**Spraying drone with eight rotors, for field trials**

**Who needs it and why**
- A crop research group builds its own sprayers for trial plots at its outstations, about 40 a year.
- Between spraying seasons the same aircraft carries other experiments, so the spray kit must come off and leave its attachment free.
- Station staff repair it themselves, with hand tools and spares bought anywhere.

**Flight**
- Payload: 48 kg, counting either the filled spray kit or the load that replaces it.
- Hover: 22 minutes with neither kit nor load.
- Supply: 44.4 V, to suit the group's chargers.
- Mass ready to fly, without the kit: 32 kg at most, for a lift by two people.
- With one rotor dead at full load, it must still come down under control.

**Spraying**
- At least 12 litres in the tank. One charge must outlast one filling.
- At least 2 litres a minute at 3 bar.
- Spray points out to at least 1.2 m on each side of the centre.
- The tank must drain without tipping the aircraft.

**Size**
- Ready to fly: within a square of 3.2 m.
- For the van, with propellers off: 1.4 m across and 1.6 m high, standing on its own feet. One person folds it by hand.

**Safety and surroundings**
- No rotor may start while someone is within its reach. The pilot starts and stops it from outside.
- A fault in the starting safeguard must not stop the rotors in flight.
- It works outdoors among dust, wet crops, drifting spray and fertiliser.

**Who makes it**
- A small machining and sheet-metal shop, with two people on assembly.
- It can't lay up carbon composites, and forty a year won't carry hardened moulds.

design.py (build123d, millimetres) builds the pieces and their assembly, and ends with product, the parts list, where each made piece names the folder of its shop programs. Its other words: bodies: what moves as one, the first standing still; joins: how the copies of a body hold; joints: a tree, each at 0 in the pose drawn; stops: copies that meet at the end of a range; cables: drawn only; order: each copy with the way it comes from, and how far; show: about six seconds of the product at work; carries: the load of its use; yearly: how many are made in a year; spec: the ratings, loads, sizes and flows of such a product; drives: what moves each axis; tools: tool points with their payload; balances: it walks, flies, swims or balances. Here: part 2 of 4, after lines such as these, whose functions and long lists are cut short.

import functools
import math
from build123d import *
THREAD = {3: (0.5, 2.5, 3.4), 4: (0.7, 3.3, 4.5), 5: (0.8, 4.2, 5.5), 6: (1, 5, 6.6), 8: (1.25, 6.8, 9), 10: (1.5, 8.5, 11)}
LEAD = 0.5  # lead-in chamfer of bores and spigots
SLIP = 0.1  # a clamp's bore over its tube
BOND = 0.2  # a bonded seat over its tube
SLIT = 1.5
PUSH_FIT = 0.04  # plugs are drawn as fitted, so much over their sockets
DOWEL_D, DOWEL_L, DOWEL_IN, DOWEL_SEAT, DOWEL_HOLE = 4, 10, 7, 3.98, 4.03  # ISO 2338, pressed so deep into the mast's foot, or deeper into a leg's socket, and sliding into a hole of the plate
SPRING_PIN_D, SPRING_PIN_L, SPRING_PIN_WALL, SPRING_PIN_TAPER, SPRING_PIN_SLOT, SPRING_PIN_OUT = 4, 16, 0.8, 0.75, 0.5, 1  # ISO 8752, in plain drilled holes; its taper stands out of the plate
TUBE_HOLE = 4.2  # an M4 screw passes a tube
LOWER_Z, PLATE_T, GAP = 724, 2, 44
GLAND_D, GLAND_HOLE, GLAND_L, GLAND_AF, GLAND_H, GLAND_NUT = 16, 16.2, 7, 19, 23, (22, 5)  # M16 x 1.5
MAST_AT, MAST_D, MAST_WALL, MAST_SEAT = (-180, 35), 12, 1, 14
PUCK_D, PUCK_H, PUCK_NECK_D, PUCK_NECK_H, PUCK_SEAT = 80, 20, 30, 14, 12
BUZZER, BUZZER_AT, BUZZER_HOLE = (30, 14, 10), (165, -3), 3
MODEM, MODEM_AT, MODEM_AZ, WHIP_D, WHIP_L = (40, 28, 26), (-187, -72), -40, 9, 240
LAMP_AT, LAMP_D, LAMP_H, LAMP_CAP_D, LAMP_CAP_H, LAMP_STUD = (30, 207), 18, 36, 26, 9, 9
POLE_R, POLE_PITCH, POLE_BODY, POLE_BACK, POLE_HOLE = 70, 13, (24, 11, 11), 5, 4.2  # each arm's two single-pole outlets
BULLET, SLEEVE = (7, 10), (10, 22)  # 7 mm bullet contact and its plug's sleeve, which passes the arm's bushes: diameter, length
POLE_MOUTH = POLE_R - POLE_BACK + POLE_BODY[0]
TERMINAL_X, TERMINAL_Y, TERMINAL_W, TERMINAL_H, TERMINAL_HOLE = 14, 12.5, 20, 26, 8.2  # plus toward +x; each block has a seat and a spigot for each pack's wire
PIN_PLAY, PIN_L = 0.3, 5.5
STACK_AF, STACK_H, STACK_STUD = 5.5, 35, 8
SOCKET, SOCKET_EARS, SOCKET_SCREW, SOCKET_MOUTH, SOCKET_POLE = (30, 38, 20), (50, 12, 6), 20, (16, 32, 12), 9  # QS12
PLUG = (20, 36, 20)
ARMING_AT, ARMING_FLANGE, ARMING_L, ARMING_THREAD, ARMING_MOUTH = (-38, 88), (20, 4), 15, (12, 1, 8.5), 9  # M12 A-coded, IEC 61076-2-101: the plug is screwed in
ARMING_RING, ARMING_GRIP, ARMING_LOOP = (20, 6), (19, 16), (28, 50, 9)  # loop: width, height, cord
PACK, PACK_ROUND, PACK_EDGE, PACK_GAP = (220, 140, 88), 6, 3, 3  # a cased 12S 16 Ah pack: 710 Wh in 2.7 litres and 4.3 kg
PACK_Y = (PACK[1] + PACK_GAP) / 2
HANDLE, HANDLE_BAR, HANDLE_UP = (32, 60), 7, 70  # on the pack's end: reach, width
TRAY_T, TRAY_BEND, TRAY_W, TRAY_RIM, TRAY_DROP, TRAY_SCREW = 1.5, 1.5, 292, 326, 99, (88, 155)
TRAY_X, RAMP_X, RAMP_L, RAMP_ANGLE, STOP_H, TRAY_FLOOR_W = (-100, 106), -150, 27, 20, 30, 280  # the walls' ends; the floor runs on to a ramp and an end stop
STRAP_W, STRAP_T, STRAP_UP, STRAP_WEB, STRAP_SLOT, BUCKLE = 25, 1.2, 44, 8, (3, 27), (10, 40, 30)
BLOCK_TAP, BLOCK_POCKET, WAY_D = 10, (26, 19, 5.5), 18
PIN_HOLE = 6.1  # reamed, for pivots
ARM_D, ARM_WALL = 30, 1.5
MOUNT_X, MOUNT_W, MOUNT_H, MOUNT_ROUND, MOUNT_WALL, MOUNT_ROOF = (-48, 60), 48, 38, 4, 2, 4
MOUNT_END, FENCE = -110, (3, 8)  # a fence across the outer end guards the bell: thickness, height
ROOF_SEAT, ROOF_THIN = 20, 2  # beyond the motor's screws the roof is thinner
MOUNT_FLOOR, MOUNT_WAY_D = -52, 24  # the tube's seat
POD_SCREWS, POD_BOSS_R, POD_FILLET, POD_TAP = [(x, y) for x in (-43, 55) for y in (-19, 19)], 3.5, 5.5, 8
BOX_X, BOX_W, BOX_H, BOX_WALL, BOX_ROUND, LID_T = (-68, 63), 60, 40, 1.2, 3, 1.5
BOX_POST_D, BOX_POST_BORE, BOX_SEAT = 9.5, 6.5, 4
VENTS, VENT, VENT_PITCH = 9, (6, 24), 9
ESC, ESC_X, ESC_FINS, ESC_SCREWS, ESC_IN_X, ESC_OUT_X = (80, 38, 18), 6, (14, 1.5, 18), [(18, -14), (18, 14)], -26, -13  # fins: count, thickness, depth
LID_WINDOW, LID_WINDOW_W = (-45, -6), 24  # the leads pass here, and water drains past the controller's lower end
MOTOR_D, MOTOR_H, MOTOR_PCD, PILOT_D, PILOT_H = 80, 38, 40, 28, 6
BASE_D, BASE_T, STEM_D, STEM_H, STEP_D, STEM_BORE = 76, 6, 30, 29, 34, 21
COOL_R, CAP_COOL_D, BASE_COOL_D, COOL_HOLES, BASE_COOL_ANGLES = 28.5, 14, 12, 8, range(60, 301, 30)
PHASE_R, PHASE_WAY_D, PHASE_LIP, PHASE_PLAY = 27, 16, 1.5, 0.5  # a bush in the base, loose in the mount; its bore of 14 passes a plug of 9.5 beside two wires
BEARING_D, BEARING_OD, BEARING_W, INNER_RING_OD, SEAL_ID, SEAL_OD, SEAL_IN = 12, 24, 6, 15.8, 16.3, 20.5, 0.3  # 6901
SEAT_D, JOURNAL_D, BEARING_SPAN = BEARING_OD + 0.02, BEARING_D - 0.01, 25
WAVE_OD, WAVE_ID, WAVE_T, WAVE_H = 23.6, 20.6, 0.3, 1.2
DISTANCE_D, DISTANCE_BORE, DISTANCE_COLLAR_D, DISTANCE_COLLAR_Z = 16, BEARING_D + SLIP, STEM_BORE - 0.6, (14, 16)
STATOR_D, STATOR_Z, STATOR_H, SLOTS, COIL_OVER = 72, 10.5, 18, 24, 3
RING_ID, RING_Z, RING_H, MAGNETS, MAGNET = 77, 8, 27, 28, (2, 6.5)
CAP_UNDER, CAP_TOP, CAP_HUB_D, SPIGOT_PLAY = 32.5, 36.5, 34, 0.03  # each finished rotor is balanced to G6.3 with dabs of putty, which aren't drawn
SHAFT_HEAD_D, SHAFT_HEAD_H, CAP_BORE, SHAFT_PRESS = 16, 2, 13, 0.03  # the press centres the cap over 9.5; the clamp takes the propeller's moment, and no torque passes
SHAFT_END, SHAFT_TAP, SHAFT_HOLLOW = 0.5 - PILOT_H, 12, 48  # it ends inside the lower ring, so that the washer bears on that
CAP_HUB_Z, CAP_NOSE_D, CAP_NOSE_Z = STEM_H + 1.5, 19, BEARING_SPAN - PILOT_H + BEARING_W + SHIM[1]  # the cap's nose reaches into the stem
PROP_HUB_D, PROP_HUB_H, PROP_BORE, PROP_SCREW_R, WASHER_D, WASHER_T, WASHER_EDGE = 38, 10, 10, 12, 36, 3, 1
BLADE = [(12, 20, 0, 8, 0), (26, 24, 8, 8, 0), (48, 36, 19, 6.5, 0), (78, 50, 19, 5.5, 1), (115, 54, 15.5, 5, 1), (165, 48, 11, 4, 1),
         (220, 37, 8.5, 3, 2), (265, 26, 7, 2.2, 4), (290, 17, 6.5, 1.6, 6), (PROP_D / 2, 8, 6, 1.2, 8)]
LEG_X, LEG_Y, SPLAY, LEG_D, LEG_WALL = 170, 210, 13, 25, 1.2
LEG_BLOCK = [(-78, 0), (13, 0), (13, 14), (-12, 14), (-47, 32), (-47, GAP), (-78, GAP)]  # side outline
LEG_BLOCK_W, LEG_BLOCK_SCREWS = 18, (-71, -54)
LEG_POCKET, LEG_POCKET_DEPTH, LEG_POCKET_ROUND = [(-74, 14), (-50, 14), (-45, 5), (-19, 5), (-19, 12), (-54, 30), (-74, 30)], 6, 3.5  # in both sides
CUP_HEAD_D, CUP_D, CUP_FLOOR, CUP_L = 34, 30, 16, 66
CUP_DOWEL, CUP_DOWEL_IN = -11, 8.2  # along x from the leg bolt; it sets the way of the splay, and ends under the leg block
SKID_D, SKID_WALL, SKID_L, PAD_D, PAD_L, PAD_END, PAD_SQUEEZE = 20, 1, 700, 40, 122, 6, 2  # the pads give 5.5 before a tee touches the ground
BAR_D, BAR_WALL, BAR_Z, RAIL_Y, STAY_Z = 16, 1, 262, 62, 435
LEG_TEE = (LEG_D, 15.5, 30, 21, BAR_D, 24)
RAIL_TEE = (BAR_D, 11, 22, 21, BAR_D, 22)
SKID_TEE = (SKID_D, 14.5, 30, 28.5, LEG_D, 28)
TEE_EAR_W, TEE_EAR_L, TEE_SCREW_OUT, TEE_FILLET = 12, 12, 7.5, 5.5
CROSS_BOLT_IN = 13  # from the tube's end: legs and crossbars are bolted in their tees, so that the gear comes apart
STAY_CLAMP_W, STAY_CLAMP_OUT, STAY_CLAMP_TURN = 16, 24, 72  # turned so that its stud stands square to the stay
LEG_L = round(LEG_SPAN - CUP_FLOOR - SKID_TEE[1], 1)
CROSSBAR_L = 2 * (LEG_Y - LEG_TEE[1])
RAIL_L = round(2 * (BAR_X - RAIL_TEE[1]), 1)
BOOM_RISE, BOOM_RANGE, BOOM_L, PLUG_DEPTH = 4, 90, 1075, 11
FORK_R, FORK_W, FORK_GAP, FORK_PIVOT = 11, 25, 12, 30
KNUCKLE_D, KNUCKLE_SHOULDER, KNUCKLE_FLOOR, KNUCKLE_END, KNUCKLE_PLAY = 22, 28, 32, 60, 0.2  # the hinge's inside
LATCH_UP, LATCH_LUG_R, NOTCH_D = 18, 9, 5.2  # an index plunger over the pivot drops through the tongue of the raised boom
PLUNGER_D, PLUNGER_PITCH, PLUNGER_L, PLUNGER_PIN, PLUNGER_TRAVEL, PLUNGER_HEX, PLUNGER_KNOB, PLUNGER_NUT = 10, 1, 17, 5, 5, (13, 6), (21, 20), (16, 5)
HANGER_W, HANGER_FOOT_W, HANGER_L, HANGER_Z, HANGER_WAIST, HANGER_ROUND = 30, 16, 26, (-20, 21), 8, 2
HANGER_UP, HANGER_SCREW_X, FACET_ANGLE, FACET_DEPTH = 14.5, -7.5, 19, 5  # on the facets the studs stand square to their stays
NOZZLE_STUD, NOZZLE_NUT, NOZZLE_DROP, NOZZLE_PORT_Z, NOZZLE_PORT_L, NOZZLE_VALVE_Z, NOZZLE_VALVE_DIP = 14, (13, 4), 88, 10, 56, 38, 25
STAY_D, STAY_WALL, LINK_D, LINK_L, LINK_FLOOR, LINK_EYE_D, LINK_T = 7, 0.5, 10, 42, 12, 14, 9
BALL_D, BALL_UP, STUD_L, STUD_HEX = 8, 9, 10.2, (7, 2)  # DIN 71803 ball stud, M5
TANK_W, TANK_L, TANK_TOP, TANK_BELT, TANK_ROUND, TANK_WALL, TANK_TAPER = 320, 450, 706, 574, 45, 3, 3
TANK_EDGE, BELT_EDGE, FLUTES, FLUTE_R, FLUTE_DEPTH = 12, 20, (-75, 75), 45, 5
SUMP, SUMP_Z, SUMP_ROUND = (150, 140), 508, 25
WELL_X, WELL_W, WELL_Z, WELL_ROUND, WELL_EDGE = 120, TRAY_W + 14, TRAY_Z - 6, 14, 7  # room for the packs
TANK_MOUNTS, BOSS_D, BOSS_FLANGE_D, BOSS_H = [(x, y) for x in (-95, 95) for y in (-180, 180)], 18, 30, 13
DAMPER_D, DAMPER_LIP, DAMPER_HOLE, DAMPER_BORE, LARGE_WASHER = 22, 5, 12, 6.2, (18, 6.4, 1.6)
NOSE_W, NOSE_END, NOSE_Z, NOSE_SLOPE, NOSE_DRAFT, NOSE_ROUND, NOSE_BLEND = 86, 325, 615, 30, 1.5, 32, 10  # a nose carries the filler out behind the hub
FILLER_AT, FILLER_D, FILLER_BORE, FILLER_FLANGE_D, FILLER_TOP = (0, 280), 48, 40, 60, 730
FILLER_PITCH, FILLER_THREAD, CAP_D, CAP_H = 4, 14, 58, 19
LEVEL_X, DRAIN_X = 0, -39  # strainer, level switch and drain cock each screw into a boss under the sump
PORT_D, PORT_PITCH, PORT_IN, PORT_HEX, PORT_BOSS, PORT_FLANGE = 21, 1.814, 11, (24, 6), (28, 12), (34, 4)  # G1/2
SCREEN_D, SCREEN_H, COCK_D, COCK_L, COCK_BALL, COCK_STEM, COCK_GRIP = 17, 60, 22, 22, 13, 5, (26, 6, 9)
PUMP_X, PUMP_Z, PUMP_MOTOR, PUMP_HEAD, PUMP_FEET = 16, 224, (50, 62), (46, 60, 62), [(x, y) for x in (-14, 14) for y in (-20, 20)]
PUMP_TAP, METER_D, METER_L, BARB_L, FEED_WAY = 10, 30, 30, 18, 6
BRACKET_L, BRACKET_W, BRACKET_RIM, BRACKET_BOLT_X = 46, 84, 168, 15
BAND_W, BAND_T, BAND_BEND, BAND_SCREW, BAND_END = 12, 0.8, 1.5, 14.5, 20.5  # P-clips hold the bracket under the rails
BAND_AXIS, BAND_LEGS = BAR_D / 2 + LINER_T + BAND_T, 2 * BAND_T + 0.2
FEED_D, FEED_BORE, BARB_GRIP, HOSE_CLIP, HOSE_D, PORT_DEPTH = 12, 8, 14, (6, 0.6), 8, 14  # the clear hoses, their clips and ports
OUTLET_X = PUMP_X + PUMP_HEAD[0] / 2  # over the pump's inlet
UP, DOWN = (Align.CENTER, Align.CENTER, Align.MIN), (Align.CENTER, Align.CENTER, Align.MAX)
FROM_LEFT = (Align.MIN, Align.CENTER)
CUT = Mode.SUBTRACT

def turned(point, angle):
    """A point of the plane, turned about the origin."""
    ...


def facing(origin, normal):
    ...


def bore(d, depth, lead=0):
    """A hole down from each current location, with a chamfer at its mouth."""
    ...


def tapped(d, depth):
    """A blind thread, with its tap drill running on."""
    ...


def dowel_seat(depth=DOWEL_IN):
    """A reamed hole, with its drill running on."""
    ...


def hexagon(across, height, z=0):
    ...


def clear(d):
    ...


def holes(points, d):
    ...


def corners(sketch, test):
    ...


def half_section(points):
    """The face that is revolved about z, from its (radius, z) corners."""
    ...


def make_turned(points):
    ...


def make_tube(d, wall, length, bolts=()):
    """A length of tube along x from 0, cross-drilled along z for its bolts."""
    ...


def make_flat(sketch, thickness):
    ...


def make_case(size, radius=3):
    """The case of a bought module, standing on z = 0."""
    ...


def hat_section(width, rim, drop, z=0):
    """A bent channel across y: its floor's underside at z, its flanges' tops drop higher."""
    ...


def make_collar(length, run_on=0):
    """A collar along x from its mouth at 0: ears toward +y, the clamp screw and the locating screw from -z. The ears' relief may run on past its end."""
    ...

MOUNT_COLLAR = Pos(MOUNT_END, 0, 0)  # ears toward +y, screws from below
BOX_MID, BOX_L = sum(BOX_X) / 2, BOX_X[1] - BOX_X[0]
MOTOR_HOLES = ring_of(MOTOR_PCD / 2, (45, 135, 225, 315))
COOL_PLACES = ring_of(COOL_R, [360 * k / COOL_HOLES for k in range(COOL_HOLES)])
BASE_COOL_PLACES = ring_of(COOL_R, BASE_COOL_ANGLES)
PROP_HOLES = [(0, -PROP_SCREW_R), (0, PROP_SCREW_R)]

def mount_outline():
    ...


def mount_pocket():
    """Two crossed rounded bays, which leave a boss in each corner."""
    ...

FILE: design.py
def roof_bays():
    """Before and behind the motor's seat."""
    width = 2 * (POD_SCREWS[1][1] - POD_BOSS_R)
    with BuildSketch() as bays:
        for start, end in ((MOUNT_X[0] + MOUNT_WALL, -ROOF_SEAT), (ROOF_SEAT, MOUNT_X[1] - MOUNT_WALL)):
            with Locations((start, 0)):
                RectangleRounded(end - start, width, POD_FILLET, align=FROM_LEFT)
    return bays.sketch


def fence_outline():
    with BuildSketch() as fence:
        add(mount_outline())
        with Locations((MOUNT_X[1] - FENCE[0], 0)):
            Rectangle(FENCE[0], MOUNT_W, align=FROM_LEFT, mode=Mode.INTERSECT)
    return fence.sketch


def make_motor_mount():
    with BuildPart() as mount:
        extrude(mount_outline(), MOUNT_H / 2, both=True)
        extrude(Plane.XY.offset(MOUNT_H / 2) * fence_outline(), FENCE[1], dir=(0, 0, 1))
        add(MOUNT_COLLAR * make_collar(MOUNT_X[0] - MOUNT_END))
        extrude(Plane.XY.offset(-MOUNT_H / 2) * mount_pocket(), MOUNT_H - MOUNT_ROOF, mode=CUT)
        extrude(Plane.XY.offset(-MOUNT_H / 2) * roof_bays(), MOUNT_H - ROOF_THIN, mode=CUT)
        with Locations(facing((MOUNT_END, 0, 0), (-1, 0, 0))):
            bore(ARM_D + SLIP, MOUNT_FLOOR - MOUNT_END, LEAD)
            bore(MOUNT_WAY_D, -MOUNT_END)
        with Locations(*[facing((x, y, -MOUNT_H / 2), (0, 0, -1)) for x, y in POD_SCREWS]):
            tapped(3, POD_TAP)
        with Locations((0, 0, MOUNT_H / 2)):
            bore(PILOT_D + SLIP, MOUNT_ROOF, LEAD)
            with Locations(*MOTOR_HOLES):
                bore(clear(4), MOUNT_ROOF)
            with Locations((PHASE_R, 0)):
                bore(PHASE_WAY_D + PHASE_PLAY, MOUNT_ROOF)
    return mount.part


def lid_flat():
    with BuildSketch() as flat:
        with Locations((BOX_MID, 0)):
            RectangleRounded(BOX_L, BOX_W, BOX_ROUND)
        holes(POD_SCREWS + ESC_SCREWS, clear(3))
        with Locations((LID_WINDOW[0], 0)):
            RectangleRounded(LID_WINDOW[1] - LID_WINDOW[0], LID_WINDOW_W, 4, align=FROM_LEFT, mode=CUT)
        with Locations((ESC_X, 0)), GridLocations(0, 2 * BOX_W, 1, 2):  # the air inlets
            RectangleRounded(ESC[0], 2 * BOX_W - MOUNT_W, 2, mode=CUT)
    return flat.sketch


def make_box_lid():
    return make_flat(lid_flat(), LID_T)


def make_controller_box():
    """Open at the top, z = 0; hollow posts take the screws from below."""
    with BuildPart() as box:
        with BuildSketch():
            with Locations((BOX_MID, 0)):
                RectangleRounded(BOX_L, BOX_W, BOX_ROUND)
        extrude(amount=-BOX_H)
        chamfer(box.edges().group_by(Axis.Z)[0], LEAD)
        with BuildSketch():
            with Locations((BOX_MID, 0)):
                RectangleRounded(BOX_L - 2 * BOX_WALL, BOX_W - 2 * BOX_WALL, BOX_ROUND - BOX_WALL)
            holes(POD_SCREWS, BOX_POST_D)
            with Locations(*[(x, y * (BOX_W / 2) / abs(y)) for x, y in POD_SCREWS]):  # ribs from post to wall
                Rectangle(BOX_WALL, BOX_W - 2 * POD_SCREWS[1][1], mode=CUT)
        extrude(amount=BOX_WALL - BOX_H, mode=CUT)
        with Locations(*[facing((x, y, -BOX_H), (0, 0, -1)) for x, y in POD_SCREWS]):
            bore(BOX_POST_BORE, BOX_H - BOX_SEAT)
            bore(clear(3), BOX_H)
        with BuildSketch(Plane.XY.offset(-BOX_H)):
            with Locations((ESC_X, 0)), GridLocations(VENT_PITCH, 0, VENTS, 1):
                SlotOverall(VENT[1], VENT[0], rotation=90)
        extrude(amount=BOX_WALL, mode=CUT)
    return box.part


def make_speed_controller():
    """Potted in a finned case that hangs from z = 0; its leads come out of the potting on top, with nothing bare."""
    count, width, depth = ESC_FINS
    with BuildPart() as esc:
        with Locations((ESC_X, 0)):
            Box(*ESC, align=DOWN)
        fillet(esc.edges().filter_by(Axis.Z), 3)
        with Locations((ESC_X, 0, -ESC[2])), GridLocations((ESC[0] - 8) / (count - 1), 0, count, 1):
            Box(width, ESC[1], depth, align=DOWN)
        with Locations(*ESC_SCREWS):
            bore(3, 8)
    return esc.part


# ================================================================ motor and propeller
BASE_OUTSIDE = [(PILOT_D / 2 - LEAD, -PILOT_H), (PILOT_D / 2, LEAD - PILOT_H), (PILOT_D / 2, 0), (BASE_D / 2 - LEAD, 0), (BASE_D / 2, LEAD), (BASE_D / 2, BASE_T),
                (STEP_D / 2, BASE_T), (STEP_D / 2, STATOR_Z), (STEM_D / 2, STATOR_Z), (STEM_D / 2, STEM_H - LEAD), (STEM_D / 2 - LEAD, STEM_H)]
BEARING_Z = (-PILOT_H, BEARING_SPAN - PILOT_H)
WAVE_Z = BEARING_Z[1] - WAVE_H


def make_motor_base():
    with BuildPart() as base:
        revolve(half_section([(STEM_BORE / 2, -PILOT_H), *BASE_OUTSIDE, (STEM_BORE / 2, STEM_H)]), Axis.Z)
        for mouth, depth in ((STEM_H, STEM_H - WAVE_Z), (-PILOT_H, BEARING_W)):  # seats of two 6901 bearings
            with Locations(facing((0, 0, mouth), (0, 0, mouth))):
                bore(SEAT_D, depth, LEAD)
        with Locations((0, 0, BASE_T)):
            with Locations(*MOTOR_HOLES):
                bore(4, BASE_T)
            with Locations(*BASE_COOL_PLACES):
                bore(BASE_COOL_D, BASE_T)
            with Locations((PHASE_R, 0)):
                bore(PHASE_WAY_D, BASE_T)
    return base.part


DISTANCE_L = BEARING_SPAN - BEARING_W
DISTANCE_OUTSIDE = [(DISTANCE_D / 2, 0), (DISTANCE_D / 2, DISTANCE_COLLAR_Z[0]), *[(DISTANCE_COLLAR_D / 2, z) for z in DISTANCE_COLLAR_Z],
                    (DISTANCE_D / 2, DISTANCE_COLLAR_Z[1]), (DISTANCE_D / 2, DISTANCE_L)]


def make_bearing_spacer():
    with BuildPart() as spacer:
        revolve(half_section([(0, 0), *DISTANCE_OUTSIDE, (0, DISTANCE_L)]), Axis.Z)
        with Locations((0, 0, DISTANCE_L)):
            bore(DISTANCE_BORE, DISTANCE_L, LEAD)
    return spacer.part


def make_stator():
    yoke, shoe = STEM_D / 2 + 6, 1.5
    with BuildPart() as stator:
        with BuildSketch():
            Circle(STATOR_D / 2)
            Circle(STATOR_D / 2 - shoe, mode=CUT)
            with PolarLocations(STATOR_D / 2, SLOTS, 180 / SLOTS):
                Rectangle(4 * shoe, 2, mode=CUT)
            Circle(yoke)
            Circle((STEM_D + SLIP) / 2, mode=CUT)
        extrude(amount=STATOR_H)
        with Locations((0, 0, STATOR_H / 2)), PolarLocations((yoke + STATOR_D / 2 - shoe) / 2, SLOTS):  # a coil on each tooth
            Box(STATOR_D / 2 - yoke - 0.5, 5, STATOR_H + 2 * COIL_OVER)
    return stator.part


def make_magnet_ring():
    with BuildPart() as ring:
        with BuildSketch():
            Circle(MOTOR_D / 2)
            Circle(RING_ID / 2, mode=CUT)
        extrude(amount=RING_H)
        with Locations((0, 0, STATOR_Z - RING_Z)), PolarLocations(RING_ID / 2 - MAGNET[0] / 2, MAGNETS):
            Box(*MAGNET, STATOR_H, align=UP)
    return ring.part


CAP_SEAT = RING_Z + RING_H
CAP_SPIGOT_D = RING_ID - SPIGOT_PLAY
CAP_BELOW = [(CAP_NOSE_D / 2 - LEAD, CAP_NOSE_Z), (CAP_NOSE_D / 2, CAP_NOSE_Z + LEAD), (CAP_NOSE_D / 2, CAP_HUB_Z), (CAP_HUB_D / 2, CAP_HUB_Z), (CAP_HUB_D / 2, CAP_UNDER), (CAP_SPIGOT_D / 2 - LEAD / 2, CAP_UNDER),
             (CAP_SPIGOT_D / 2, CAP_UNDER + LEAD / 2), (CAP_SPIGOT_D / 2, CAP_SEAT), (MOTOR_D / 2, CAP_SEAT)]
CAP_ABOVE = [(MOTOR_D / 2, CAP_TOP - LEAD), (MOTOR_D / 2 - LEAD, CAP_TOP), (PROP_HUB_D / 2 + MOTOR_H - CAP_TOP, CAP_TOP), (PROP_HUB_D / 2, MOTOR_H)]


def make_rotor_cap():
    with BuildPart() as cap:
        revolve(half_section([(0, CAP_NOSE_Z), *CAP_BELOW, *CAP_ABOVE, (0, MOTOR_H)]), Axis.Z)
        with Locations((0, 0, MOTOR_H)):
            bore(CAP_BORE, MOTOR_H)
            bore(SHAFT_HEAD_D + 2 * SLIP, SHAFT_HEAD_H)
            with Locations(*PROP_HOLES):
                bore(4, MOTOR_H)
            with Locations(*COOL_PLACES):
                bore(CAP_COOL_D, MOTOR_H)
    return cap.part


SHAFT_TOP = MOTOR_H + PROP_HUB_H - 1
HEAD_Z = MOTOR_H - SHAFT_HEAD_H
SHAFT_LOWER = [(BEARING_D / 2 - LEAD, SHAFT_END), (JOURNAL_D / 2, SHAFT_END + LEAD), (JOURNAL_D / 2, CAP_NOSE_Z + 0.2), ((CAP_BORE + SHAFT_PRESS) / 2, CAP_NOSE_Z + 1),
               ((CAP_BORE + SHAFT_PRESS) / 2, HEAD_Z), (SHAFT_HEAD_D / 2, HEAD_Z)]
SHAFT_UPPER = [(SHAFT_HEAD_D / 2, MOTOR_H - SLIP), ((PROP_BORE - SLIP / 2) / 2, MOTOR_H - SLIP), ((PROP_BORE - SLIP / 2) / 2, SHAFT_TOP - LEAD), (PROP_BORE / 2 - LEAD, SHAFT_TOP)]


def make_motor_shaft():
    with BuildPart() as shaft:
        revolve(half_section([(0, SHAFT_END), *SHAFT_LOWER, *SHAFT_UPPER, (0, SHAFT_TOP)]), Axis.Z)
        with Locations(facing((0, 0, SHAFT_END), (0, 0, -1))):
            bore(6, SHAFT_TAP)
            bore(THREAD[6][1], SHAFT_HOLLOW)
    return shaft.part


def make_prop_washer():
    with BuildPart() as washer:
        Cylinder(WASHER_D / 2, WASHER_T, align=UP)
        chamfer(washer.edges().sort_by(Axis.Z)[-1], WASHER_EDGE)
        with Locations(*[(x, y, WASHER_T) for x, y in PROP_HOLES]):
            bore(clear(4), WASHER_T)
    return washer.part


def aerofoil(radius, chord, pitch, thickness, sweep, hand):
    """A blade's section; hand is 1 if it turns anticlockwise seen from above."""
    camber = 0.04 * chord * min(pitch / 6, 1)
    shape = [(0.5, 0), (0.46, 0.27), (0.3, 0.48), (0, 0.47), (-0.3, 0.25), (-0.5, 0.04)]
    sides = [[turned((u * chord, side * v * thickness + camber * (0.5 - 4 * u * u)), pitch) for u, v in shape] for side in (1, -1)]
    loop = [Vector(radius, hand * (y - sweep), PROP_HUB_H / 2 + z) for y, z in sides[0][::-1] + sides[1][1:]]
    return Wire([Edge.make_spline(loop, parameters=list(range(len(loop)))), Edge.make_line(loop[-1], loop[0])])


def make_propeller(hand):
    blade = Solid.make_loft([aerofoil(*row, hand) for row in BLADE])
    with BuildPart() as propeller:
        Cylinder(PROP_HUB_D / 2, PROP_HUB_H, align=UP)
        with PolarLocations(0, 2):
            add(blade)
        with Locations((0, 0, PROP_HUB_H)):
            bore(PROP_BORE, PROP_HUB_H)
            with Locations(*PROP_HOLES):
                bore(4.2, PROP_HUB_H)
    return propeller.part


# ================================================================ landing gear
def leg_block_side():
    with BuildSketch() as side:
        Polygon(*LEG_BLOCK, align=None)
        fillet(corners(side, lambda v: (round(v.X), round(v.Y)) in LEG_BLOCK[3:5]), POD_FILLET)
    return side.sketch


def leg_block_pocket():
    with BuildSketch() as pocket:
        Polygon(*LEG_POCKET, align=None)
        fillet(pocket.vertices(), LEG_POCKET_ROUND)
    return pocket.sketch


def make_leg_block():
    with BuildPart() as block:
        extrude(Plane.XZ * leg_block_side(), LEG_BLOCK_W / 2, both=True)
        for s in (-1, 1):
            extrude(Plane.XZ.offset(s * LEG_BLOCK_W / 2) * leg_block_pocket(), LEG_POCKET_DEPTH, dir=(0, s, 0), mode=CUT)
        with Locations((0, 0, GAP)):
            bore(clear(8), GAP)
        with Locations(*[facing((x, 0, z), (0, 0, z - 1)) for x in LEG_BLOCK_SCREWS for z in (0, GAP)]):
            tapped(4, BLOCK_TAP)
    return block.part


CUP_STOCK = 5  # the head as turned stands this far above the middle of its slanted face
CUP_OUTSIDE = [(CUP_D / 2 - LEAD, -CUP_L), (CUP_D / 2, LEAD - CUP_L), (CUP_D / 2, -CUP_FLOOR - 2), (CUP_HEAD_D / 2, -CUP_FLOOR), (CUP_HEAD_D / 2, CUP_STOCK)]


def make_leg_socket():
    """Along -z; its head is faced to the splay, and tapped square to that face."""
    seat = Plane.XY.rotated((0, SPLAY, 0))
    with BuildPart() as socket:
        revolve(half_section([(0, -CUP_L), *CUP_OUTSIDE, (0, CUP_STOCK)]), Axis.Z)
        split(bisect_by=seat, keep=Keep.BOTTOM)
        with Locations(facing((0, 0, -CUP_L), (0, 0, -1))):
            bore(LEG_D + BOND, CUP_L - CUP_FLOOR, LEAD)
        with Locations(seat):
            bore(8, CUP_FLOOR + 4)
            with Locations((CUP_DOWEL, 0)):
                dowel_seat(CUP_DOWEL_IN)
    return socket.part


def ring_outline(radius, reach, ears=True, round_end=False):
    """A ring with a square side that reaches toward +x, and clamp ears toward -x."""
    with BuildSketch() as outline:
        Circle(radius)
        Rectangle(reach, 2 * radius, align=FROM_LEFT)
        if round_end:
            with Locations((reach, 0)):
                Circle(radius)
        if ears:
            Rectangle(radius + TEE_EAR_L, TEE_EAR_W, align=(Align.MAX, Align.CENTER))
            fillet(corners(outline, lambda v: -radius < v.X < 0 and abs(abs(v.Y) - TEE_EAR_W / 2) < 0.01), TEE_FILLET)
    return outline.sketch


def ring_bore(tube, radius, width, ears=True):
    """Bores a ring, slits its ears, and gives them their clamp screw from +y; a ring without ears is bonded."""
    with Locations((0, 0, width / 2)):
        bore(tube + (SLIP if ears else BOND), width, LEAD)
    if ears:
        Box(2 * (radius + TEE_EAR_L), SLIT, width, align=(Align.MAX, Align.CENTER, Align.CENTER), mode=CUT)
        with Locations(facing((-radius - TEE_SCREW_OUT, TEE_EAR_W / 2, 0), (0, 1, 0))):
            bore(clear(4), TEE_EAR_W / 2)
            bore(4, TEE_EAR_W)


def make_tee(sizes, ears=True, bolted=True):
    tube, radius, width, nose_d, branch, nose_l = sizes
    with BuildPart() as tee:
        extrude(ring_outline(radius, radius, ears), width / 2, both=True)
        with BuildSketch(Plane.YZ.offset(radius)):
            Circle(nose_d / 2)
        extrude(amount=nose_l)
        with Locations(facing((radius + nose_l, 0, 0), (1, 0, 0))):
            bore(branch + (SLIP if bolted else BOND), nose_l, LEAD)
        if bolted:
            with Locations((radius + CROSS_BOLT_IN, 0, width / 2)):
                bore(TUBE_HOLE, width)
        ring_bore(tube, radius, width, ears)
    return tee.part


def make_leg_tee():
    return make_tee(LEG_TEE)


def make_rail_tee():
    return make_tee(RAIL_TEE, bolted=False)


def make_skid_tee():
    return make_tee(SKID_TEE, ears=False)


def make_stay_clamp():
    with BuildPart() as clamp:
        extrude(ring_outline(LEG_TEE[1], STAY_CLAMP_OUT), STAY_CLAMP_W / 2, both=True)
        with Locations(facing((STAY_CLAMP_OUT, 0, 0), (1, 0, 0))):
            bore(5, STAY_CLAMP_OUT)
        ring_bore(LEG_D, LEG_TEE[1], STAY_CLAMP_W)
    return clamp.part


LEG_BOLTS, CROSSBAR_BOLTS = [LEG_L - CROSS_BOLT_IN], [CROSS_BOLT_IN, CROSSBAR_L - CROSS_BOLT_IN]


def make_leg():
    return make_tube(LEG_D, LEG_WALL, LEG_L, LEG_BOLTS)


def make_skid():
    return make_tube(SKID_D, SKID_WALL, SKID_L)


def make_crossbar():
    return make_tube(BAR_D, BAR_WALL, CROSSBAR_L, CROSSBAR_BOLTS)


def make_rail():
    return make_tube(BAR_D, BAR_WALL, RAIL_L)


def make_skid_pad():
    """A foam sleeve with a closed end, along z from its mouth; its bore is drawn unstretched."""
    with BuildPart() as pad:
        Cylinder(PAD_D / 2, PAD_L + PAD_END, align=UP)
        fillet(pad.edges().sort_by(Axis.Z)[-1], PAD_END + 2)
        chamfer(pad.edges().sort_by(Axis.Z)[0], 3)
        Cylinder((SKID_D - PAD_SQUEEZE) / 2, PAD_L, align=UP, mode=CUT)
    return pad.part


# ================================================================ boom
def fork_outline():
    """The ring, the round about the pivot, and over it the lug for the plunger."""
    lean = math.degrees(math.asin((FORK_R - LATCH_LUG_R) / LATCH_UP))
    (x0, y0), (x1, y1) = turned((FORK_R, 0), lean), turned((LATCH_LUG_R, 0), lean)
    with BuildSketch() as outline:
        add(ring_outline(FORK_R, FORK_PIVOT, round_end=True))
        with Locations((FORK_PIVOT, 0)):
            Polygon((x0, y0), (x1, LATCH_UP + y1), (-x1, LATCH_UP + y1), (-x0, y0), align=None)
        with Locations((FORK_PIVOT, LATCH_UP)):
            Circle(LATCH_LUG_R)
        fillet(corners(outline, lambda v: FORK_R < v.X < FORK_PIVOT and abs(v.Y - FORK_R) < 0.01), TEE_FILLET)
    return outline.sketch


def make_boom_fork():
    with BuildPart() as fork:
        extrude(fork_outline(), FORK_W / 2, both=True)
        with Locations((FORK_PIVOT, 0, 0)):
            Box(2 * FORK_R, 4 * LATCH_UP, FORK_GAP, mode=CUT)
        with Locations((FORK_PIVOT, 0, FORK_W / 2)):
            bore(PIN_HOLE, FORK_W, LEAD)
            with Locations((0, LATCH_UP)):
                bore(PLUNGER_D, FORK_W / 2)  # tapped
        ring_bore(BAR_D, FORK_R, FORK_W)
    return fork.part


def knuckle_tail():
    """Seen along the pivot: the square corner stops the boom when spread, the round one lets it fold up."""
    with BuildSketch() as tail:
        with Locations((-FORK_R, -KNUCKLE_D / 2)):
            Rectangle(FORK_R + KNUCKLE_END, KNUCKLE_D + 2, align=Align.MIN)
        with Locations((-FORK_R - 1, 0)):
            Rectangle(FORK_R + 1, KNUCKLE_D, align=Align.MIN, mode=CUT)
        Circle(FORK_R)
    return tail.sketch


def make_boom_knuckle():
    """Along x from its pivot, which lies along y."""
    tongue = FORK_GAP - KNUCKLE_PLAY
    with BuildPart() as knuckle:
        with BuildSketch(Plane.YZ.offset(-FORK_R)):
            Circle(KNUCKLE_D / 2)
        extrude(amount=FORK_R + KNUCKLE_END)
        with Locations((KNUCKLE_SHOULDER, (tongue + KNUCKLE_D) / 2, 0), (KNUCKLE_SHOULDER, -(tongue + KNUCKLE_D) / 2, 0)):
            Box(KNUCKLE_END, KNUCKLE_D, 2 * KNUCKLE_D, align=(Align.MAX, Align.CENTER, Align.CENTER), mode=CUT)
        extrude(Plane.XZ * knuckle_tail(), KNUCKLE_D, both=True, mode=Mode.INTERSECT)
        with Locations(facing((KNUCKLE_END, 0, 0), (1, 0, 0))):
            bore(BAR_D + BOND, KNUCKLE_END - KNUCKLE_FLOOR, LEAD)
        for x, d in ((0, PIN_HOLE), (LATCH_UP, NOTCH_D)):
            with Locations(facing((x, -tongue / 2, 0), (0, -1, 0))):
                bore(d, tongue, LEAD)
    return knuckle.part


def make_boom_tube():
    return make_tube(BAR_D, BAR_WALL, BOOM_L)


def hanger_section():
    half = [(HANGER_FOOT_W / 2, HANGER_Z[0]), (HANGER_W / 2, HANGER_WAIST), (HANGER_W / 2, HANGER_Z[1])]
    with BuildSketch() as section:
        Polygon(*half, *[(-y, z) for y, z in half[::-1]], align=None)
        fillet(section.vertices(), HANGER_ROUND)
    return section.sketch


FACET_L = FACET_DEPTH / math.tan(math.radians(FACET_ANGLE))
FACETS = [facing(((HANGER_L - FACET_L) / 2, s * (HANGER_W - FACET_DEPTH) / 2, HANGER_UP), (*turned((0, s), -s * FACET_ANGLE), 0)) for s in (-1, 1)]


def hanger_plan():
    """Seen from above: the outer end narrows between the facets."""
    half = [(-HANGER_L / 2, -HANGER_W / 2), (HANGER_L / 2 - FACET_L, -HANGER_W / 2), (HANGER_L / 2, FACET_DEPTH - HANGER_W / 2)]
    with BuildSketch() as plan:
        Polygon(*half, *[(x, -y) for x, y in half[::-1]], align=None)
    return plan.sketch


def make_nozzle_clamp():
    """On the boom along x: slit at the top, where the stays' studs go, and tapped below for the nozzle."""
    with BuildPart() as clamp:
        extrude(Plane.YZ * hanger_section(), HANGER_L / 2, both=True)
        extrude(hanger_plan(), HANGER_Z[1], both=True, mode=Mode.INTERSECT)
        with Locations(facing((HANGER_L / 2, 0, 0), (1, 0, 0))):
            bore(BAR_D + SLIP, HANGER_L, LEAD)
        Box(HANGER_L, SLIT, HANGER_Z[1], align=UP, mode=CUT)
        with Locations(facing((HANGER_SCREW_X, HANGER_W / 2, HANGER_UP), (0, 1, 0))):
            bore(clear(4), HANGER_W / 2)
            bore(4, HANGER_W)
        with Locations(*FACETS):
            bore(5, HANGER_W / 2 - 1)  # tapped into the slit
        with Locations(facing((0, 0, HANGER_Z[0]), (0, 0, -1))):
            bore(8, -HANGER_Z[0])
    return clamp.part


def barb():
    """A tail for the feed hose, up from each current location."""
    r, root, crest = FEED_BORE / 2, BARB_L - BARB_GRIP, BARB_L - BARB_GRIP / 3
    add(make_turned([(0, 0), (FEED_D / 2, 0), (FEED_D / 2, root), (r + 0.2, root), (r + 0.2, crest), (r + 0.6, crest), (r - 0.2, BARB_L), (0, BARB_L)]))


def push_in_port(length):
    """A branch that ends in a push-in port for the boom's tube, up from each current location."""
    way, body, floor = HOSE_D / 2 + SLIP, HOSE_D / 2 + 2.5, length - PORT_DEPTH
    add(make_turned([(0, 0), (way + 0.5, 0), (way + 0.5, floor - 4), (body, floor - 2), (body, length), (way, length), (way, floor), (0, floor)]))


def make_nozzle(through):
    """An anti-drip body with its diaphragm cap toward +x and a hollow-cone tip; it hangs from z = 0 by a stainless M8 stud."""
    with BuildPart() as nozzle:
        revolve(half_section([(0, NOZZLE_STUD), (4, NOZZLE_STUD), (4, 0), (10, 0), (10, -22), (8, -24), (8, 22 - NOZZLE_DROP), (12, 20 - NOZZLE_DROP),
                              (12, 6 - NOZZLE_DROP), (6, 3 - NOZZLE_DROP), (5, -NOZZLE_DROP), (0, -NOZZLE_DROP)]), Axis.Z)
        tails = [facing((0, 0, -NOZZLE_PORT_Z), (s, 0, 0)) for s in ((-1, 1) if through else (-1,))]
        with Locations(*tails):
            push_in_port(NOZZLE_PORT_L)
        with Locations(Pos(0, 0, -NOZZLE_VALVE_Z) * Rot(0, 90 + NOZZLE_VALVE_DIP, 0)):
            add(make_turned([(0, 0), (6, 0), (6, 21), (12, 23), (14, 27), (14, 40), (10, 45), (0, 45)]))
        with Locations(*tails):
            Cylinder(2, NOZZLE_PORT_L, align=UP, mode=CUT)
        with Locations((0, 0, 3 - NOZZLE_PORT_Z)):
            bore(6, NOZZLE_DROP - NOZZLE_PORT_Z)
            bore(1, NOZZLE_DROP)
    return nozzle.part


def make_ball_stud():
    with BuildPart() as stud:
        Cylinder(2.5, STUD_L, align=DOWN)
        with BuildSketch():
            RegularPolygon(STUD_HEX[0] / 2, 6, major_radius=False)
        extrude(amount=STUD_HEX[1])
        Cylinder(2, BALL_UP, align=UP)
        with Locations((0, 0, BALL_UP)):
            Sphere(BALL_D / 2)
    return stud.part


def make_ball_link():
    """The ball's centre is the origin; the cup opens toward -z, the sleeve points along +x."""
    with BuildPart() as link:
        with Locations((0, 0, 1.5)):
            Cylinder(LINK_EYE_D / 2, LINK_T)
        chamfer(link.edges().sort_by(Axis.Z)[-1], 1.5)
        with Locations(facing((0, 0, 0), (1, 0, 0))):
            add(make_turned([(0, 3), (2.8, 3), (2.8, 7), (LINK_D / 2, LINK_FLOOR - 1), (LINK_D / 2, LINK_L), (0, LINK_L)]))
        with Locations(facing((LINK_L, 0, 0), (1, 0, 0))):
            bore(STAY_D + BOND, LINK_L - LINK_FLOOR)
        Sphere((BALL_D + SLIP) / 2, mode=CUT)
        bore(BALL_D + SLIP, LINK_T)
    return link.part


# ================================================================ tank and pump
def nose_form(inset):
    """The filler's nose, whose underside drains into the tank."""
    under = facing((0, TANK_L / 2, NOSE_Z), (0, *turned((0, 1), NOSE_SLOPE)))
    with BuildPart() as nose:
        with BuildSketch(Plane.XY.offset(TANK_TOP - inset)):
            with Locations((0, NOSE_END - inset)):
                RectangleRounded(NOSE_W - 2 * inset, TANK_L / 3, NOSE_ROUND - inset, align=(Align.CENTER, Align.MAX))
        extrude(amount=SUMP_Z - TANK_TOP, taper=NOSE_DRAFT)
        split(bisect_by=under.offset(inset))
        fillet(nose.faces().sort_by(Axis(under.origin, under.z_dir))[0].edges(), TANK_EDGE - inset)
    return nose.part


def on_nose_root(edge, inset):
    p = edge @ 0.5
    return abs(p.X) < NOSE_W / 2 and abs(p.Y + inset - TANK_L / 2) < TANK_TAPER and NOSE_Z - 5 < p.Z < TANK_TOP - inset - 1

def tank_form(inset):
    """The tank's outer face moved in by inset."""

    def level(z, width, length, radius, by=inset):
        with BuildSketch(Plane.XY.offset(z)) as outline:
            RectangleRounded(width - 2 * by, length - 2 * by, radius - by)
        return outline.sketch

    with BuildPart() as form:
        loft([level(SUMP_Z + inset, *SUMP, SUMP_ROUND, 0.25 * inset), level(TANK_BELT + 0.6 * inset, TANK_W - 2 * TANK_TAPER, TANK_L - 2 * TANK_TAPER, TANK_ROUND - TANK_TAPER),
              level(TANK_TOP - inset, TANK_W, TANK_L, TANK_ROUND)], ruled=True)
        fillet(form.edges().filter_by_position(Axis.Z, TANK_BELT - 1, TANK_BELT + TANK_WALL), BELT_EDGE - inset)
        add(nose_form(inset))
        fillet([e for e in form.edges() if on_nose_root(e, inset)], NOSE_BLEND + inset)
        fillet(form.faces().sort_by(Axis.Z)[-1].edges(), TANK_EDGE - inset)
        with BuildPart(mode=CUT) as well:
            with Locations((WELL_X + inset, 0, WELL_Z - inset)):
                Box(TANK_W, WELL_W + 2 * inset, TANK_W, align=(Align.MAX, Align.CENTER, Align.MIN))
            fillet(well.edges(), WELL_ROUND + inset)
        rim = [e for e in form.edges() if on_well_rim(e, inset)]
        fillet(rim, WELL_EDGE - inset)
        with BuildSketch(Plane.XY.offset(SUMP_Z)):
            with Locations(*[(x, s * (TANK_L / 2 + FLUTE_R - FLUTE_DEPTH)) for x in FLUTES for s in (-1, 1)]):
                Circle(FLUTE_R + inset)
            Rectangle(TANK_W, TANK_L - 2 * inset, mode=Mode.INTERSECT)
        extrude(amount=TANK_TOP, mode=CUT)
    return form.part


def on_well_rim(edge, inset):
    """An edge where the well meets the tank's top or its open side."""
    p = edge @ 0.5
    in_well = p.X < WELL_X + inset + 0.1 and abs(p.Y) < WELL_W / 2 + inset + 0.1 and p.Z > WELL_Z - inset - 0.1
    return in_well and (p.Z > TANK_TOP - TANK_EDGE - 1 and edge.length < TANK_EDGE * 2 or p.Z > TANK_TOP - inset - 0.1 or p.X < TANK_TAPER + inset + 0.5 - TANK_W / 2)


PORTS = [(x, 0, SUMP_Z) for x in (OUTLET_X, LEVEL_X, DRAIN_X)]


def make_tank():
    with BuildPart() as tank:
        add(tank_form(0))
        add(tank_form(TANK_WALL), mode=CUT)
        with Locations((*FILLER_AT, TANK_TOP)):
            bore(FILLER_BORE, 2 * TANK_WALL)
        with Locations(*[facing(port, (0, 0, -1)) for port in PORTS]):
            bore(PORT_D, 2 * TANK_WALL)
    return tank.part


def make_tank_boss():
    with BuildPart() as boss:
        revolve(half_section([(0, 0), (BOSS_FLANGE_D / 2, 0), (BOSS_FLANGE_D / 2, 3), (BOSS_D / 2, 6), (BOSS_D / 2, BOSS_H), (0, BOSS_H)]), Axis.Z)
        with Locations((0, 0, BOSS_H)):
            bore(6, BOSS_H - 1.5)
    return boss.part


def make_tank_damper():
    """Half of a rubber mount: its spigot goes halfway through the plate, whose face is z = 0."""
    way, spigot, lip = DAMPER_BORE / 2, DAMPER_HOLE / 2, DAMPER_D / 2
    return make_turned([(way, -PLATE_T / 2), (spigot, -PLATE_T / 2), (spigot, 0), (lip, 0), (lip, DAMPER_LIP), (way, DAMPER_LIP)])


FILLER_H = FILLER_TOP - TANK_TOP


def make_filler_neck():
    neck, way = FILLER_D / 2, FILLER_BORE / 2
    return make_turned([(way, 0), (FILLER_FLANGE_D / 2, 0), (FILLER_FLANGE_D / 2, 3), (neck, 6), (neck, FILLER_H), (way, FILLER_H)])


def make_filler_cap():
    """Seats on the neck at z = 0; it breathes through a small hole."""
    with BuildPart() as cap:
        revolve(half_section([(0.75, 0), (FILLER_D / 2, 0), (FILLER_D / 2, -FILLER_THREAD), (CAP_D / 2, -FILLER_THREAD), (CAP_D / 2, CAP_H - FILLER_THREAD - 2),
                              (CAP_D / 2 - 2, CAP_H - FILLER_THREAD), (0.75, CAP_H - FILLER_THREAD)]), Axis.Z)
        with PolarLocations(CAP_D / 2 + 2.5, 12):
            Cylinder(4, 2 * CAP_H, mode=CUT)
    return cap.part


def make_sump_boss():
    """Welded under the sump at z = 0, and tapped G1/2."""
    r, (flange, lip), (hub, height) = PORT_D / 2, PORT_FLANGE, PORT_BOSS
    return make_turned([(r, 0), (flange / 2, 0), (flange / 2, -lip), (hub / 2, -lip), (hub / 2, -height), (r, -height)])


def port_plug():
    """A G1/2 stub up from z = 0, over a hexagon whose face seals on the boss."""
    add(make_turned([(0, 0), (PORT_D / 2, 0), (PORT_D / 2, PORT_IN - 1), (PORT_D / 2 - 1, PORT_IN), (0, PORT_IN)]))
    hexagon(*PORT_HEX, -PORT_HEX[1])


def make_tank_outlet():
    """A strainer that screws out for cleaning: a cage above, a hose tail below. The 0.3 mm mesh on the cage isn't drawn"""
    with BuildPart() as outlet:
        port_plug()
        Cylinder(SCREEN_D / 2, SCREEN_H, align=UP)
        with Locations(facing((0, 0, -PORT_HEX[1]), (0, 0, -1))):
            barb()
        with Locations((0, 0, SCREEN_H - 2)):
            bore(SCREEN_D - 4, SCREEN_H - 2)
            bore(FEED_WAY, SCREEN_H + PORT_HEX[1] + BARB_L)
        with Locations((0, 0, PORT_BOSS[1] + TANK_WALL)), PolarLocations(SCREEN_D / 2, 4):
            Box(SCREEN_D / 2, SCREEN_D / 2.5, SCREEN_H - PORT_BOSS[1] - 2 * TANK_WALL, align=UP, mode=CUT)
    return outlet.part


def make_level_switch():
    r = SCREEN_D / 2
    with BuildPart() as switch:
        port_plug()
        revolve(half_section([(0, -12), (5, -12), (5, 0), (4, 0), (4, 26), (r, 26), (r, 46), (4, 46), (4, 54), (0, 54)]), Axis.Z)
    return switch.part


COCK_Z = -PORT_HEX[1] - COCK_L / 2
COCK_NECK = COCK_D / 2 + 2


def make_drain_cock():
    """A ball valve that hangs from z = 0, with its stem toward -x and a tail for a hose to the waste can."""
    with BuildPart() as cock:
        port_plug()
        with Locations((0, 0, COCK_Z)):
            Cylinder(COCK_D / 2, COCK_L)
        with Locations(facing((0, 0, COCK_Z - COCK_L / 2), (0, 0, -1))):
            barb()
        with Locations(facing((0, 0, COCK_Z), (-1, 0, 0))):
            Cylinder(COCK_STEM, COCK_NECK, align=UP)
            Cylinder(COCK_STEM / 2 + SLIP, COCK_NECK, align=UP, mode=CUT)
            Sphere(COCK_BALL / 2 + SLIP, mode=CUT)
        with Locations((0, 0, PORT_IN)):
            bore(FEED_WAY, PORT_IN + PORT_HEX[1] + COCK_L + BARB_L)
    return cock.part


def make_drain_handle():
    """Ball, stem and handle, along z from the ball's centre; the handle lies along the ball's bore."""
    length, width, height = COCK_GRIP
    with BuildPart() as handle:
        Sphere(COCK_BALL / 2)
        Cylinder(COCK_STEM / 2, COCK_NECK + 1, align=UP)
        with BuildSketch(Plane.XY.offset(COCK_NECK + 0.3)):
            SlotOverall(length, width, rotation=90)
            Circle(COCK_STEM)
        extrude(amount=height)
        Cylinder(FEED_WAY / 2, COCK_BALL, rotation=(90, 0, 0), mode=CUT)
    return handle.part


BRACKET_DROP = BAR_Z - BAND_AXIS - PUMP_Z + TRAY_T
BRACKET_BOLTS = [(sx * BRACKET_BOLT_X, sy * (RAIL_Y + BAND_SCREW)) for sx in (-1, 1) for sy in (-1, 1)]


def make_pump_bracket():
    with BuildPart() as bracket:
        extrude(hat_section(BRACKET_W, BRACKET_RIM, BRACKET_DROP), BRACKET_L / 2, both=True)
        for points, d in ((BRACKET_BOLTS, 5), (PUMP_FEET, 4)):
            with Locations(*[(x, y, BRACKET_DROP) for x, y in points]):
                bore(clear(d), BRACKET_DROP)
    return bracket.part


PUMP_AXIS_UP = PUMP_HEAD[2] / 2
PUMP_INLET_X = PUMP_HEAD[0] / 2
PUMP_ROTOR = (PUMP_MOTOR[0] - 20, PUMP_MOTOR[1] - 12)


def make_pump():
    """Stands on z = 0: motor toward -x, diaphragm head toward +x, inlet on top, G3/8 outlet at the end."""
    axis = facing((0, 0, PUMP_AXIS_UP), (-1, 0, 0))
    with BuildPart() as pump:
        with Locations((PUMP_INLET_X, 0)):
            Box(*PUMP_HEAD, align=UP)
        fillet(pump.edges().filter_by(Axis.X), 8)
        Box(BRACKET_L, PUMP_HEAD[1] - 8, PUMP_TAP, align=UP)
        with Locations(axis):
            add(make_turned([(0, 0), (PUMP_MOTOR[0] / 2, 0), (PUMP_MOTOR[0] / 2, PUMP_MOTOR[1] - 3), (PUMP_MOTOR[0] / 2 - 3, PUMP_MOTOR[1]), (0, PUMP_MOTOR[1])]))
            add(make_pump_rotor(0.05), mode=CUT)
        with Locations((PUMP_INLET_X, 0, PUMP_HEAD[2])):
            barb()
        with Locations((PUMP_INLET_X, 0, PUMP_HEAD[2] + BARB_L)):
            bore(FEED_WAY, BARB_L + PUMP_AXIS_UP)
        with Locations(facing((PUMP_HEAD[0], 0, PUMP_AXIS_UP), (1, 0, 0))):
            bore(16.7, 10)
            bore(FEED_WAY, PUMP_INLET_X + 3)
        with Locations(*[facing((x, y, 0), (0, 0, -1)) for x, y in PUMP_FEET]):
            bore(4, PUMP_TAP)
    return pump.part


def make_pump_rotor(play=0):
    r, end = PUMP_ROTOR[0] / 2 + play, PUMP_ROTOR[1] + play
    return make_turned([(0, -8 - play), (4 + play, -8 - play), (4 + play, 6 - play), (r, 6 - play), (r, end), (4 + play, end), (4 + play, PUMP_MOTOR[1]), (0, PUMP_MOTOR[1])])


def make_flow_meter():
    """Screwed into the pump at z = 0, with a port for each boom."""
    with BuildPart() as meter:
        revolve(half_section([(0, -9), (8.35, -9), (8.35, 0), (METER_D / 2, 0), (METER_D / 2, METER_L - 2), (METER_D / 2 - 2, METER_L), (0, METER_L)]), Axis.Z)
        tails = [facing((0, 0, METER_L / 2), out) for out in ((1, 0, 0), (0, 0, 1))]
        with Locations(*tails):
            push_in_port(METER_D / 2 + BARB_L)
        with Locations(*tails):
            Cylinder(2, METER_D / 2 + BARB_L, align=UP, mode=CUT)
        with Locations((0, 0, METER_L - 6)):
            bore(FEED_WAY, METER_L + 3)
    return meter.part


# ================================================================ bought electrics
def make_antenna():
    r, neck, top = PUCK_D / 2, PUCK_NECK_D / 2, PUCK_NECK_H + PUCK_H
    with BuildPart() as puck:
        with BuildSketch(Plane.XZ):
            with BuildLine():
                Polyline((0, top), (0, 0), (neck - 4, 0), (neck, PUCK_NECK_H), (r - 6, PUCK_NECK_H + 2), (r, PUCK_NECK_H + 7), (r, PUCK_NECK_H + 10))
                Spline((r, PUCK_NECK_H + 10), (0, top), tangents=((-1, 1), (-1, 0)))
            make_face()
        revolve(axis=Axis.Z)
        with Locations(facing((0, 0, 0), (0, 0, -1))):
            bore(MAST_D + BOND, PUCK_SEAT)
    return puck.part


def make_modem():
    with BuildPart() as modem:
        add(make_case(MODEM))
        with Locations(facing((MODEM[0] / 2, 0, MODEM[2] / 2 + 3), (1, 0, 0))):
            add(make_turned([(0, 0), (WHIP_D / 2 + 1, 0), (WHIP_D / 2 + 1, 30), (WHIP_D / 2, 34), (WHIP_D / 2 - 0.5, WHIP_L - 2), (2, WHIP_L), (0, WHIP_L)]))
    return modem.part


def make_buzzer():
    with BuildPart() as buzzer:
        add(make_case(BUZZER))
        with Locations(facing((BUZZER[0] / 2, 0, BUZZER[2] / 2), (1, 0, 0))):
            bore(BUZZER_HOLE, BUZZER_HOLE)
    return buzzer.part


def make_lamp():
    r, cap, top = LAMP_D / 2, LAMP_CAP_D / 2, LAMP_H + LAMP_CAP_H
    return make_turned([(0, -LAMP_STUD), (2, -LAMP_STUD), (2, 0), (r, 0), (r, LAMP_H), (cap, LAMP_H), (cap, top - 4), (cap - 5, top), (0, top)])


def make_power_socket():
    """Behind a panel at z = 0, with a keyed mouth and two tapped ears."""
    with BuildPart() as socket:
        add(make_case(SOCKET))
        Box(*SOCKET_EARS, align=UP)
        extrude(keyed(SOCKET_MOUTH[0], SOCKET_MOUTH[1]), SOCKET_MOUTH[2], mode=CUT)
        with Locations(*[(s * SOCKET_SCREW, 0, SOCKET_EARS[2]) for s in (-1, 1)]):
            bore(3, SOCKET_EARS[2])
    return socket.part


def keyed(length, width):
    with BuildSketch() as outline:
        Rectangle(length, width)
        chamfer(outline.vertices().group_by(Axis.Y)[-1], length / 4)
    return outline.sketch


def make_power_plug():
    """Its nose enters the socket above z = 0."""
    with BuildPart() as plug:
        extrude(keyed(SOCKET_MOUTH[0] + PUSH_FIT, SOCKET_MOUTH[1]), SOCKET_MOUTH[2])
        with BuildSketch():
            RectangleRounded(PLUG[0], PLUG[1], 3)
        extrude(amount=-PLUG[2])
    return plug.part


def make_arming_socket():
    """Its flange seals on a panel at z = 0; its mouth is tapped for the plug's ring."""
    (flange, top), mouth = ARMING_FLANGE, ARMING_THREAD[0] / 2
    return make_turned([(0, -ARMING_L), (GLAND_D / 2, -ARMING_L), (GLAND_D / 2, 0), (flange / 2, 0), (flange / 2, top), (mouth, top), (mouth, top - ARMING_MOUTH), (0, top - ARMING_MOUTH)])


def make_arming_plug():
    """Its ring screws into the socket below z = 0; a loop bridges its poles. Ring and body are drawn as one"""
    (nose, _, depth), (ring, rim), (grip, top), (width, height, cord) = ARMING_THREAD, ARMING_RING, ARMING_GRIP, ARMING_LOOP
    with BuildPart() as plug:
        with BuildSketch(Plane.YZ):
            with Locations((0, top + (height - cord) / 2)):
                SlotOverall(height + cord, width, rotation=90)
                SlotOverall(height - cord, width - 2 * cord, rotation=90, mode=CUT)
        extrude(amount=cord / 2, both=True)
        revolve(half_section([(0, -depth), (nose / 2, -depth), (nose / 2, 0), (ring / 2, 0), (ring / 2, rim), (grip / 2, rim), (grip / 2, top), (0, top)]), Axis.Z)
    return plug.part


def bullet(male, out):
    """A 7 mm contact on the face that looks that way along x, at the origin: a pin, or its bore."""
    with Locations(facing((0, 0, 0), (out, 0, 0))):
        if male:
            Cylinder((BULLET[0] + PUSH_FIT) / 2, BULLET[1], align=UP)
        else:
            bore(*BULLET)


def make_arm_outlet(male):
    """A single-pole outlet lying on the board, its mouth at the origin and toward +x. Plus is female and minus male, so that they can't be crossed."""
    with BuildPart() as outlet:
        Box(*POLE_BODY, align=(Align.MAX, Align.CENTER, Align.CENTER))
        with Locations((POLE_R - POLE_MOUTH, 0, -POLE_BODY[2] / 2)):
            Cylinder((POLE_HOLE - PIN_PLAY) / 2, PIN_L, align=DOWN)
        bullet(male, 1)
    return outlet.part


def make_arm_plug(male):
    with BuildPart() as plug:
        with BuildSketch(Plane.YZ):
            Circle(SLEEVE[0] / 2)
        extrude(amount=SLEEVE[1])
        chamfer(plug.edges().sort_by(Axis.X)[-1], 1.5)
        bullet(male, -1)
    return plug.part


def make_terminal():
    with BuildPart() as terminal:
        add(make_case((TERMINAL_W, 2 * TERMINAL_Y + TERMINAL_W, TERMINAL_H), 2))
        with GridLocations(0, 2 * TERMINAL_Y, 1, 2):
            Cylinder((TERMINAL_HOLE - PIN_PLAY) / 2, PIN_L, align=DOWN)
    return terminal.part


def make_battery_pack():
    """In a hard case that stands on z = 0, with a handle at the end toward -x."""
    reach, width = HANDLE
    with BuildPart() as pack:
        Box(*PACK, align=UP)
        fillet(pack.edges().filter_by(Axis.Z), PACK_ROUND)
        fillet(pack.edges().group_by(Axis.Z)[0] + pack.edges().group_by(Axis.Z)[-1], PACK_EDGE)
        with BuildSketch(Plane.XY.offset(HANDLE_UP)):
            with Locations((-PACK[0] / 2, 0)):
                RectangleRounded(2 * reach, width, 2 * HANDLE_BAR)
                RectangleRounded(2 * (reach - HANDLE_BAR), width - 2 * HANDLE_BAR, HANDLE_BAR, mode=CUT)
        extrude(amount=HANDLE_BAR / 2, both=True)
    return pack.part


def make_strap():
    """Two lengths of webbing, each sewn round a wall's end through its slot; a cam buckle draws them tight across both packs."""
    side, wall, web = PACK_Y + PACK[1] / 2, TRAY_W / 2, TRAY_X[0] + STRAP_WEB
    with BuildPart() as strap:
        with BuildSketch():
            RectangleRounded(PACK[0] + 2 * STRAP_T, 2 * (side + STRAP_T), PACK_ROUND + STRAP_T)
            with Locations((TRAY_X[0] + STRAP_WEB / 2, 0)):
                Rectangle(STRAP_WEB + 2 * STRAP_T, 2 * (wall + STRAP_T))
                with GridLocations(0, wall + side + STRAP_T, 1, 2):
                    Rectangle(STRAP_WEB, wall - side - STRAP_T, mode=CUT)
            RectangleRounded(PACK[0], 2 * side, PACK_ROUND, mode=CUT)
            with Locations((web + STRAP_T, 0)):
                Rectangle(PACK[0], TRAY_RIM, align=FROM_LEFT, mode=CUT)
        extrude(amount=STRAP_W / 2, both=True)
        with Locations((-PACK[0] / 2, -PACK_Y - BUCKLE[1] / 2)):
            Box(*BUCKLE, align=(Align.MAX, Align.CENTER, Align.CENTER))
    return strap.part


# ================================================================ standard parts
CAP_HEAD = {3: (5.5, 2.5), 4: (7, 3), 6: (10, 5), 8: (13, 6)}  # head, key
BUTTON_HEAD = {3: (5.7, 1.65, 2), 4: (7.6, 2.2, 2.5), 5: (9.5, 2.75, 3), 6: (10.5, 3.3, 4)}  # head, its height, key
LOCK_NUT = {3: (5.5, 2.4, 4), 4: (7, 3.2, 5), 5: (8, 4.7, 6.2)}  # across flats, hexagon, height


def key_socket(key, top, depth):
    with BuildSketch(Plane.XY.offset(top - depth)) as socket:
        RegularPolygon(key / 2, 6, major_radius=False)
    extrude(socket.sketch, depth, mode=CUT)


@functools.cache
def make_cap_screw(d, length):
    head, key = CAP_HEAD[d]
    with BuildPart() as screw:
        revolve(half_section([(0, -length), (d / 2, -length), (d / 2, 0), (head / 2, 0), (head / 2, 0.9 * d), (0.45 * head, d), (0, d)]), Axis.Z)
        key_socket(key, d, 0.55 * d)
    return screw.part


@functools.cache
def make_button_screw(d, length):
    head, height, key = BUTTON_HEAD[d]
    with BuildPart() as screw:
        revolve(half_section([(0, -length), (d / 2, -length), (d / 2, 0), (head / 2, 0), (0.45 * head, 0.4 * height), (0.25 * head, height), (0, height)]), Axis.Z)
        key_socket(key, height, 0.6 * height)
    return screw.part


@functools.cache
def make_lock_nut(d):
    across, hexagon, height = LOCK_NUT[d]
    with BuildPart() as nut:
        with BuildSketch():
            RegularPolygon(across / 2, 6, major_radius=False)
        extrude(amount=hexagon)
        Cylinder(0.47 * across, height, align=UP)
        Cylinder(d / 2, height, align=UP, mode=CUT)
    return nut.part


def make_thin_nut(d, across, height):
    with BuildPart() as nut:
        hexagon(across, height)
        Cylinder(d / 2, height, align=UP, mode=CUT)
    return nut.part


def make_dowel():
    r, edge = DOWEL_D / 2, 0.4
    return make_turned([(0, 0), (r - edge, 0), (r, edge), (r, DOWEL_L - edge), (r - edge, DOWEL_L), (0, DOWEL_L)])


def make_spring_pin():
    """As driven: its outer end on z = 0, its slot toward +x, in the line of its load."""
    r, way, nose = SPRING_PIN_D / 2, SPRING_PIN_D / 2 - SPRING_PIN_WALL, (SPRING_PIN_D - SPRING_PIN_WALL) / 2
    with BuildPart() as pin:
        revolve(half_section([(way, 0), (nose, 0), (r, -SPRING_PIN_TAPER), (r, SPRING_PIN_TAPER - SPRING_PIN_L), (nose, -SPRING_PIN_L), (way, -SPRING_PIN_L)]), Axis.Z)
        Box(r, SPRING_PIN_SLOT, SPRING_PIN_L, align=(Align.MIN, Align.CENTER, Align.MAX), mode=CUT)
    return pin.part


def make_stack_post():
    """A hexagon on z = 0, with a stud below and a tapped hole above."""
    with BuildPart() as post:
        hexagon(STACK_AF, STACK_H)
        Cylinder(1.5, STACK_STUD, align=DOWN)
        with Locations((0, 0, STACK_H)):
            bore(3, STACK_STUD)
    return post.part
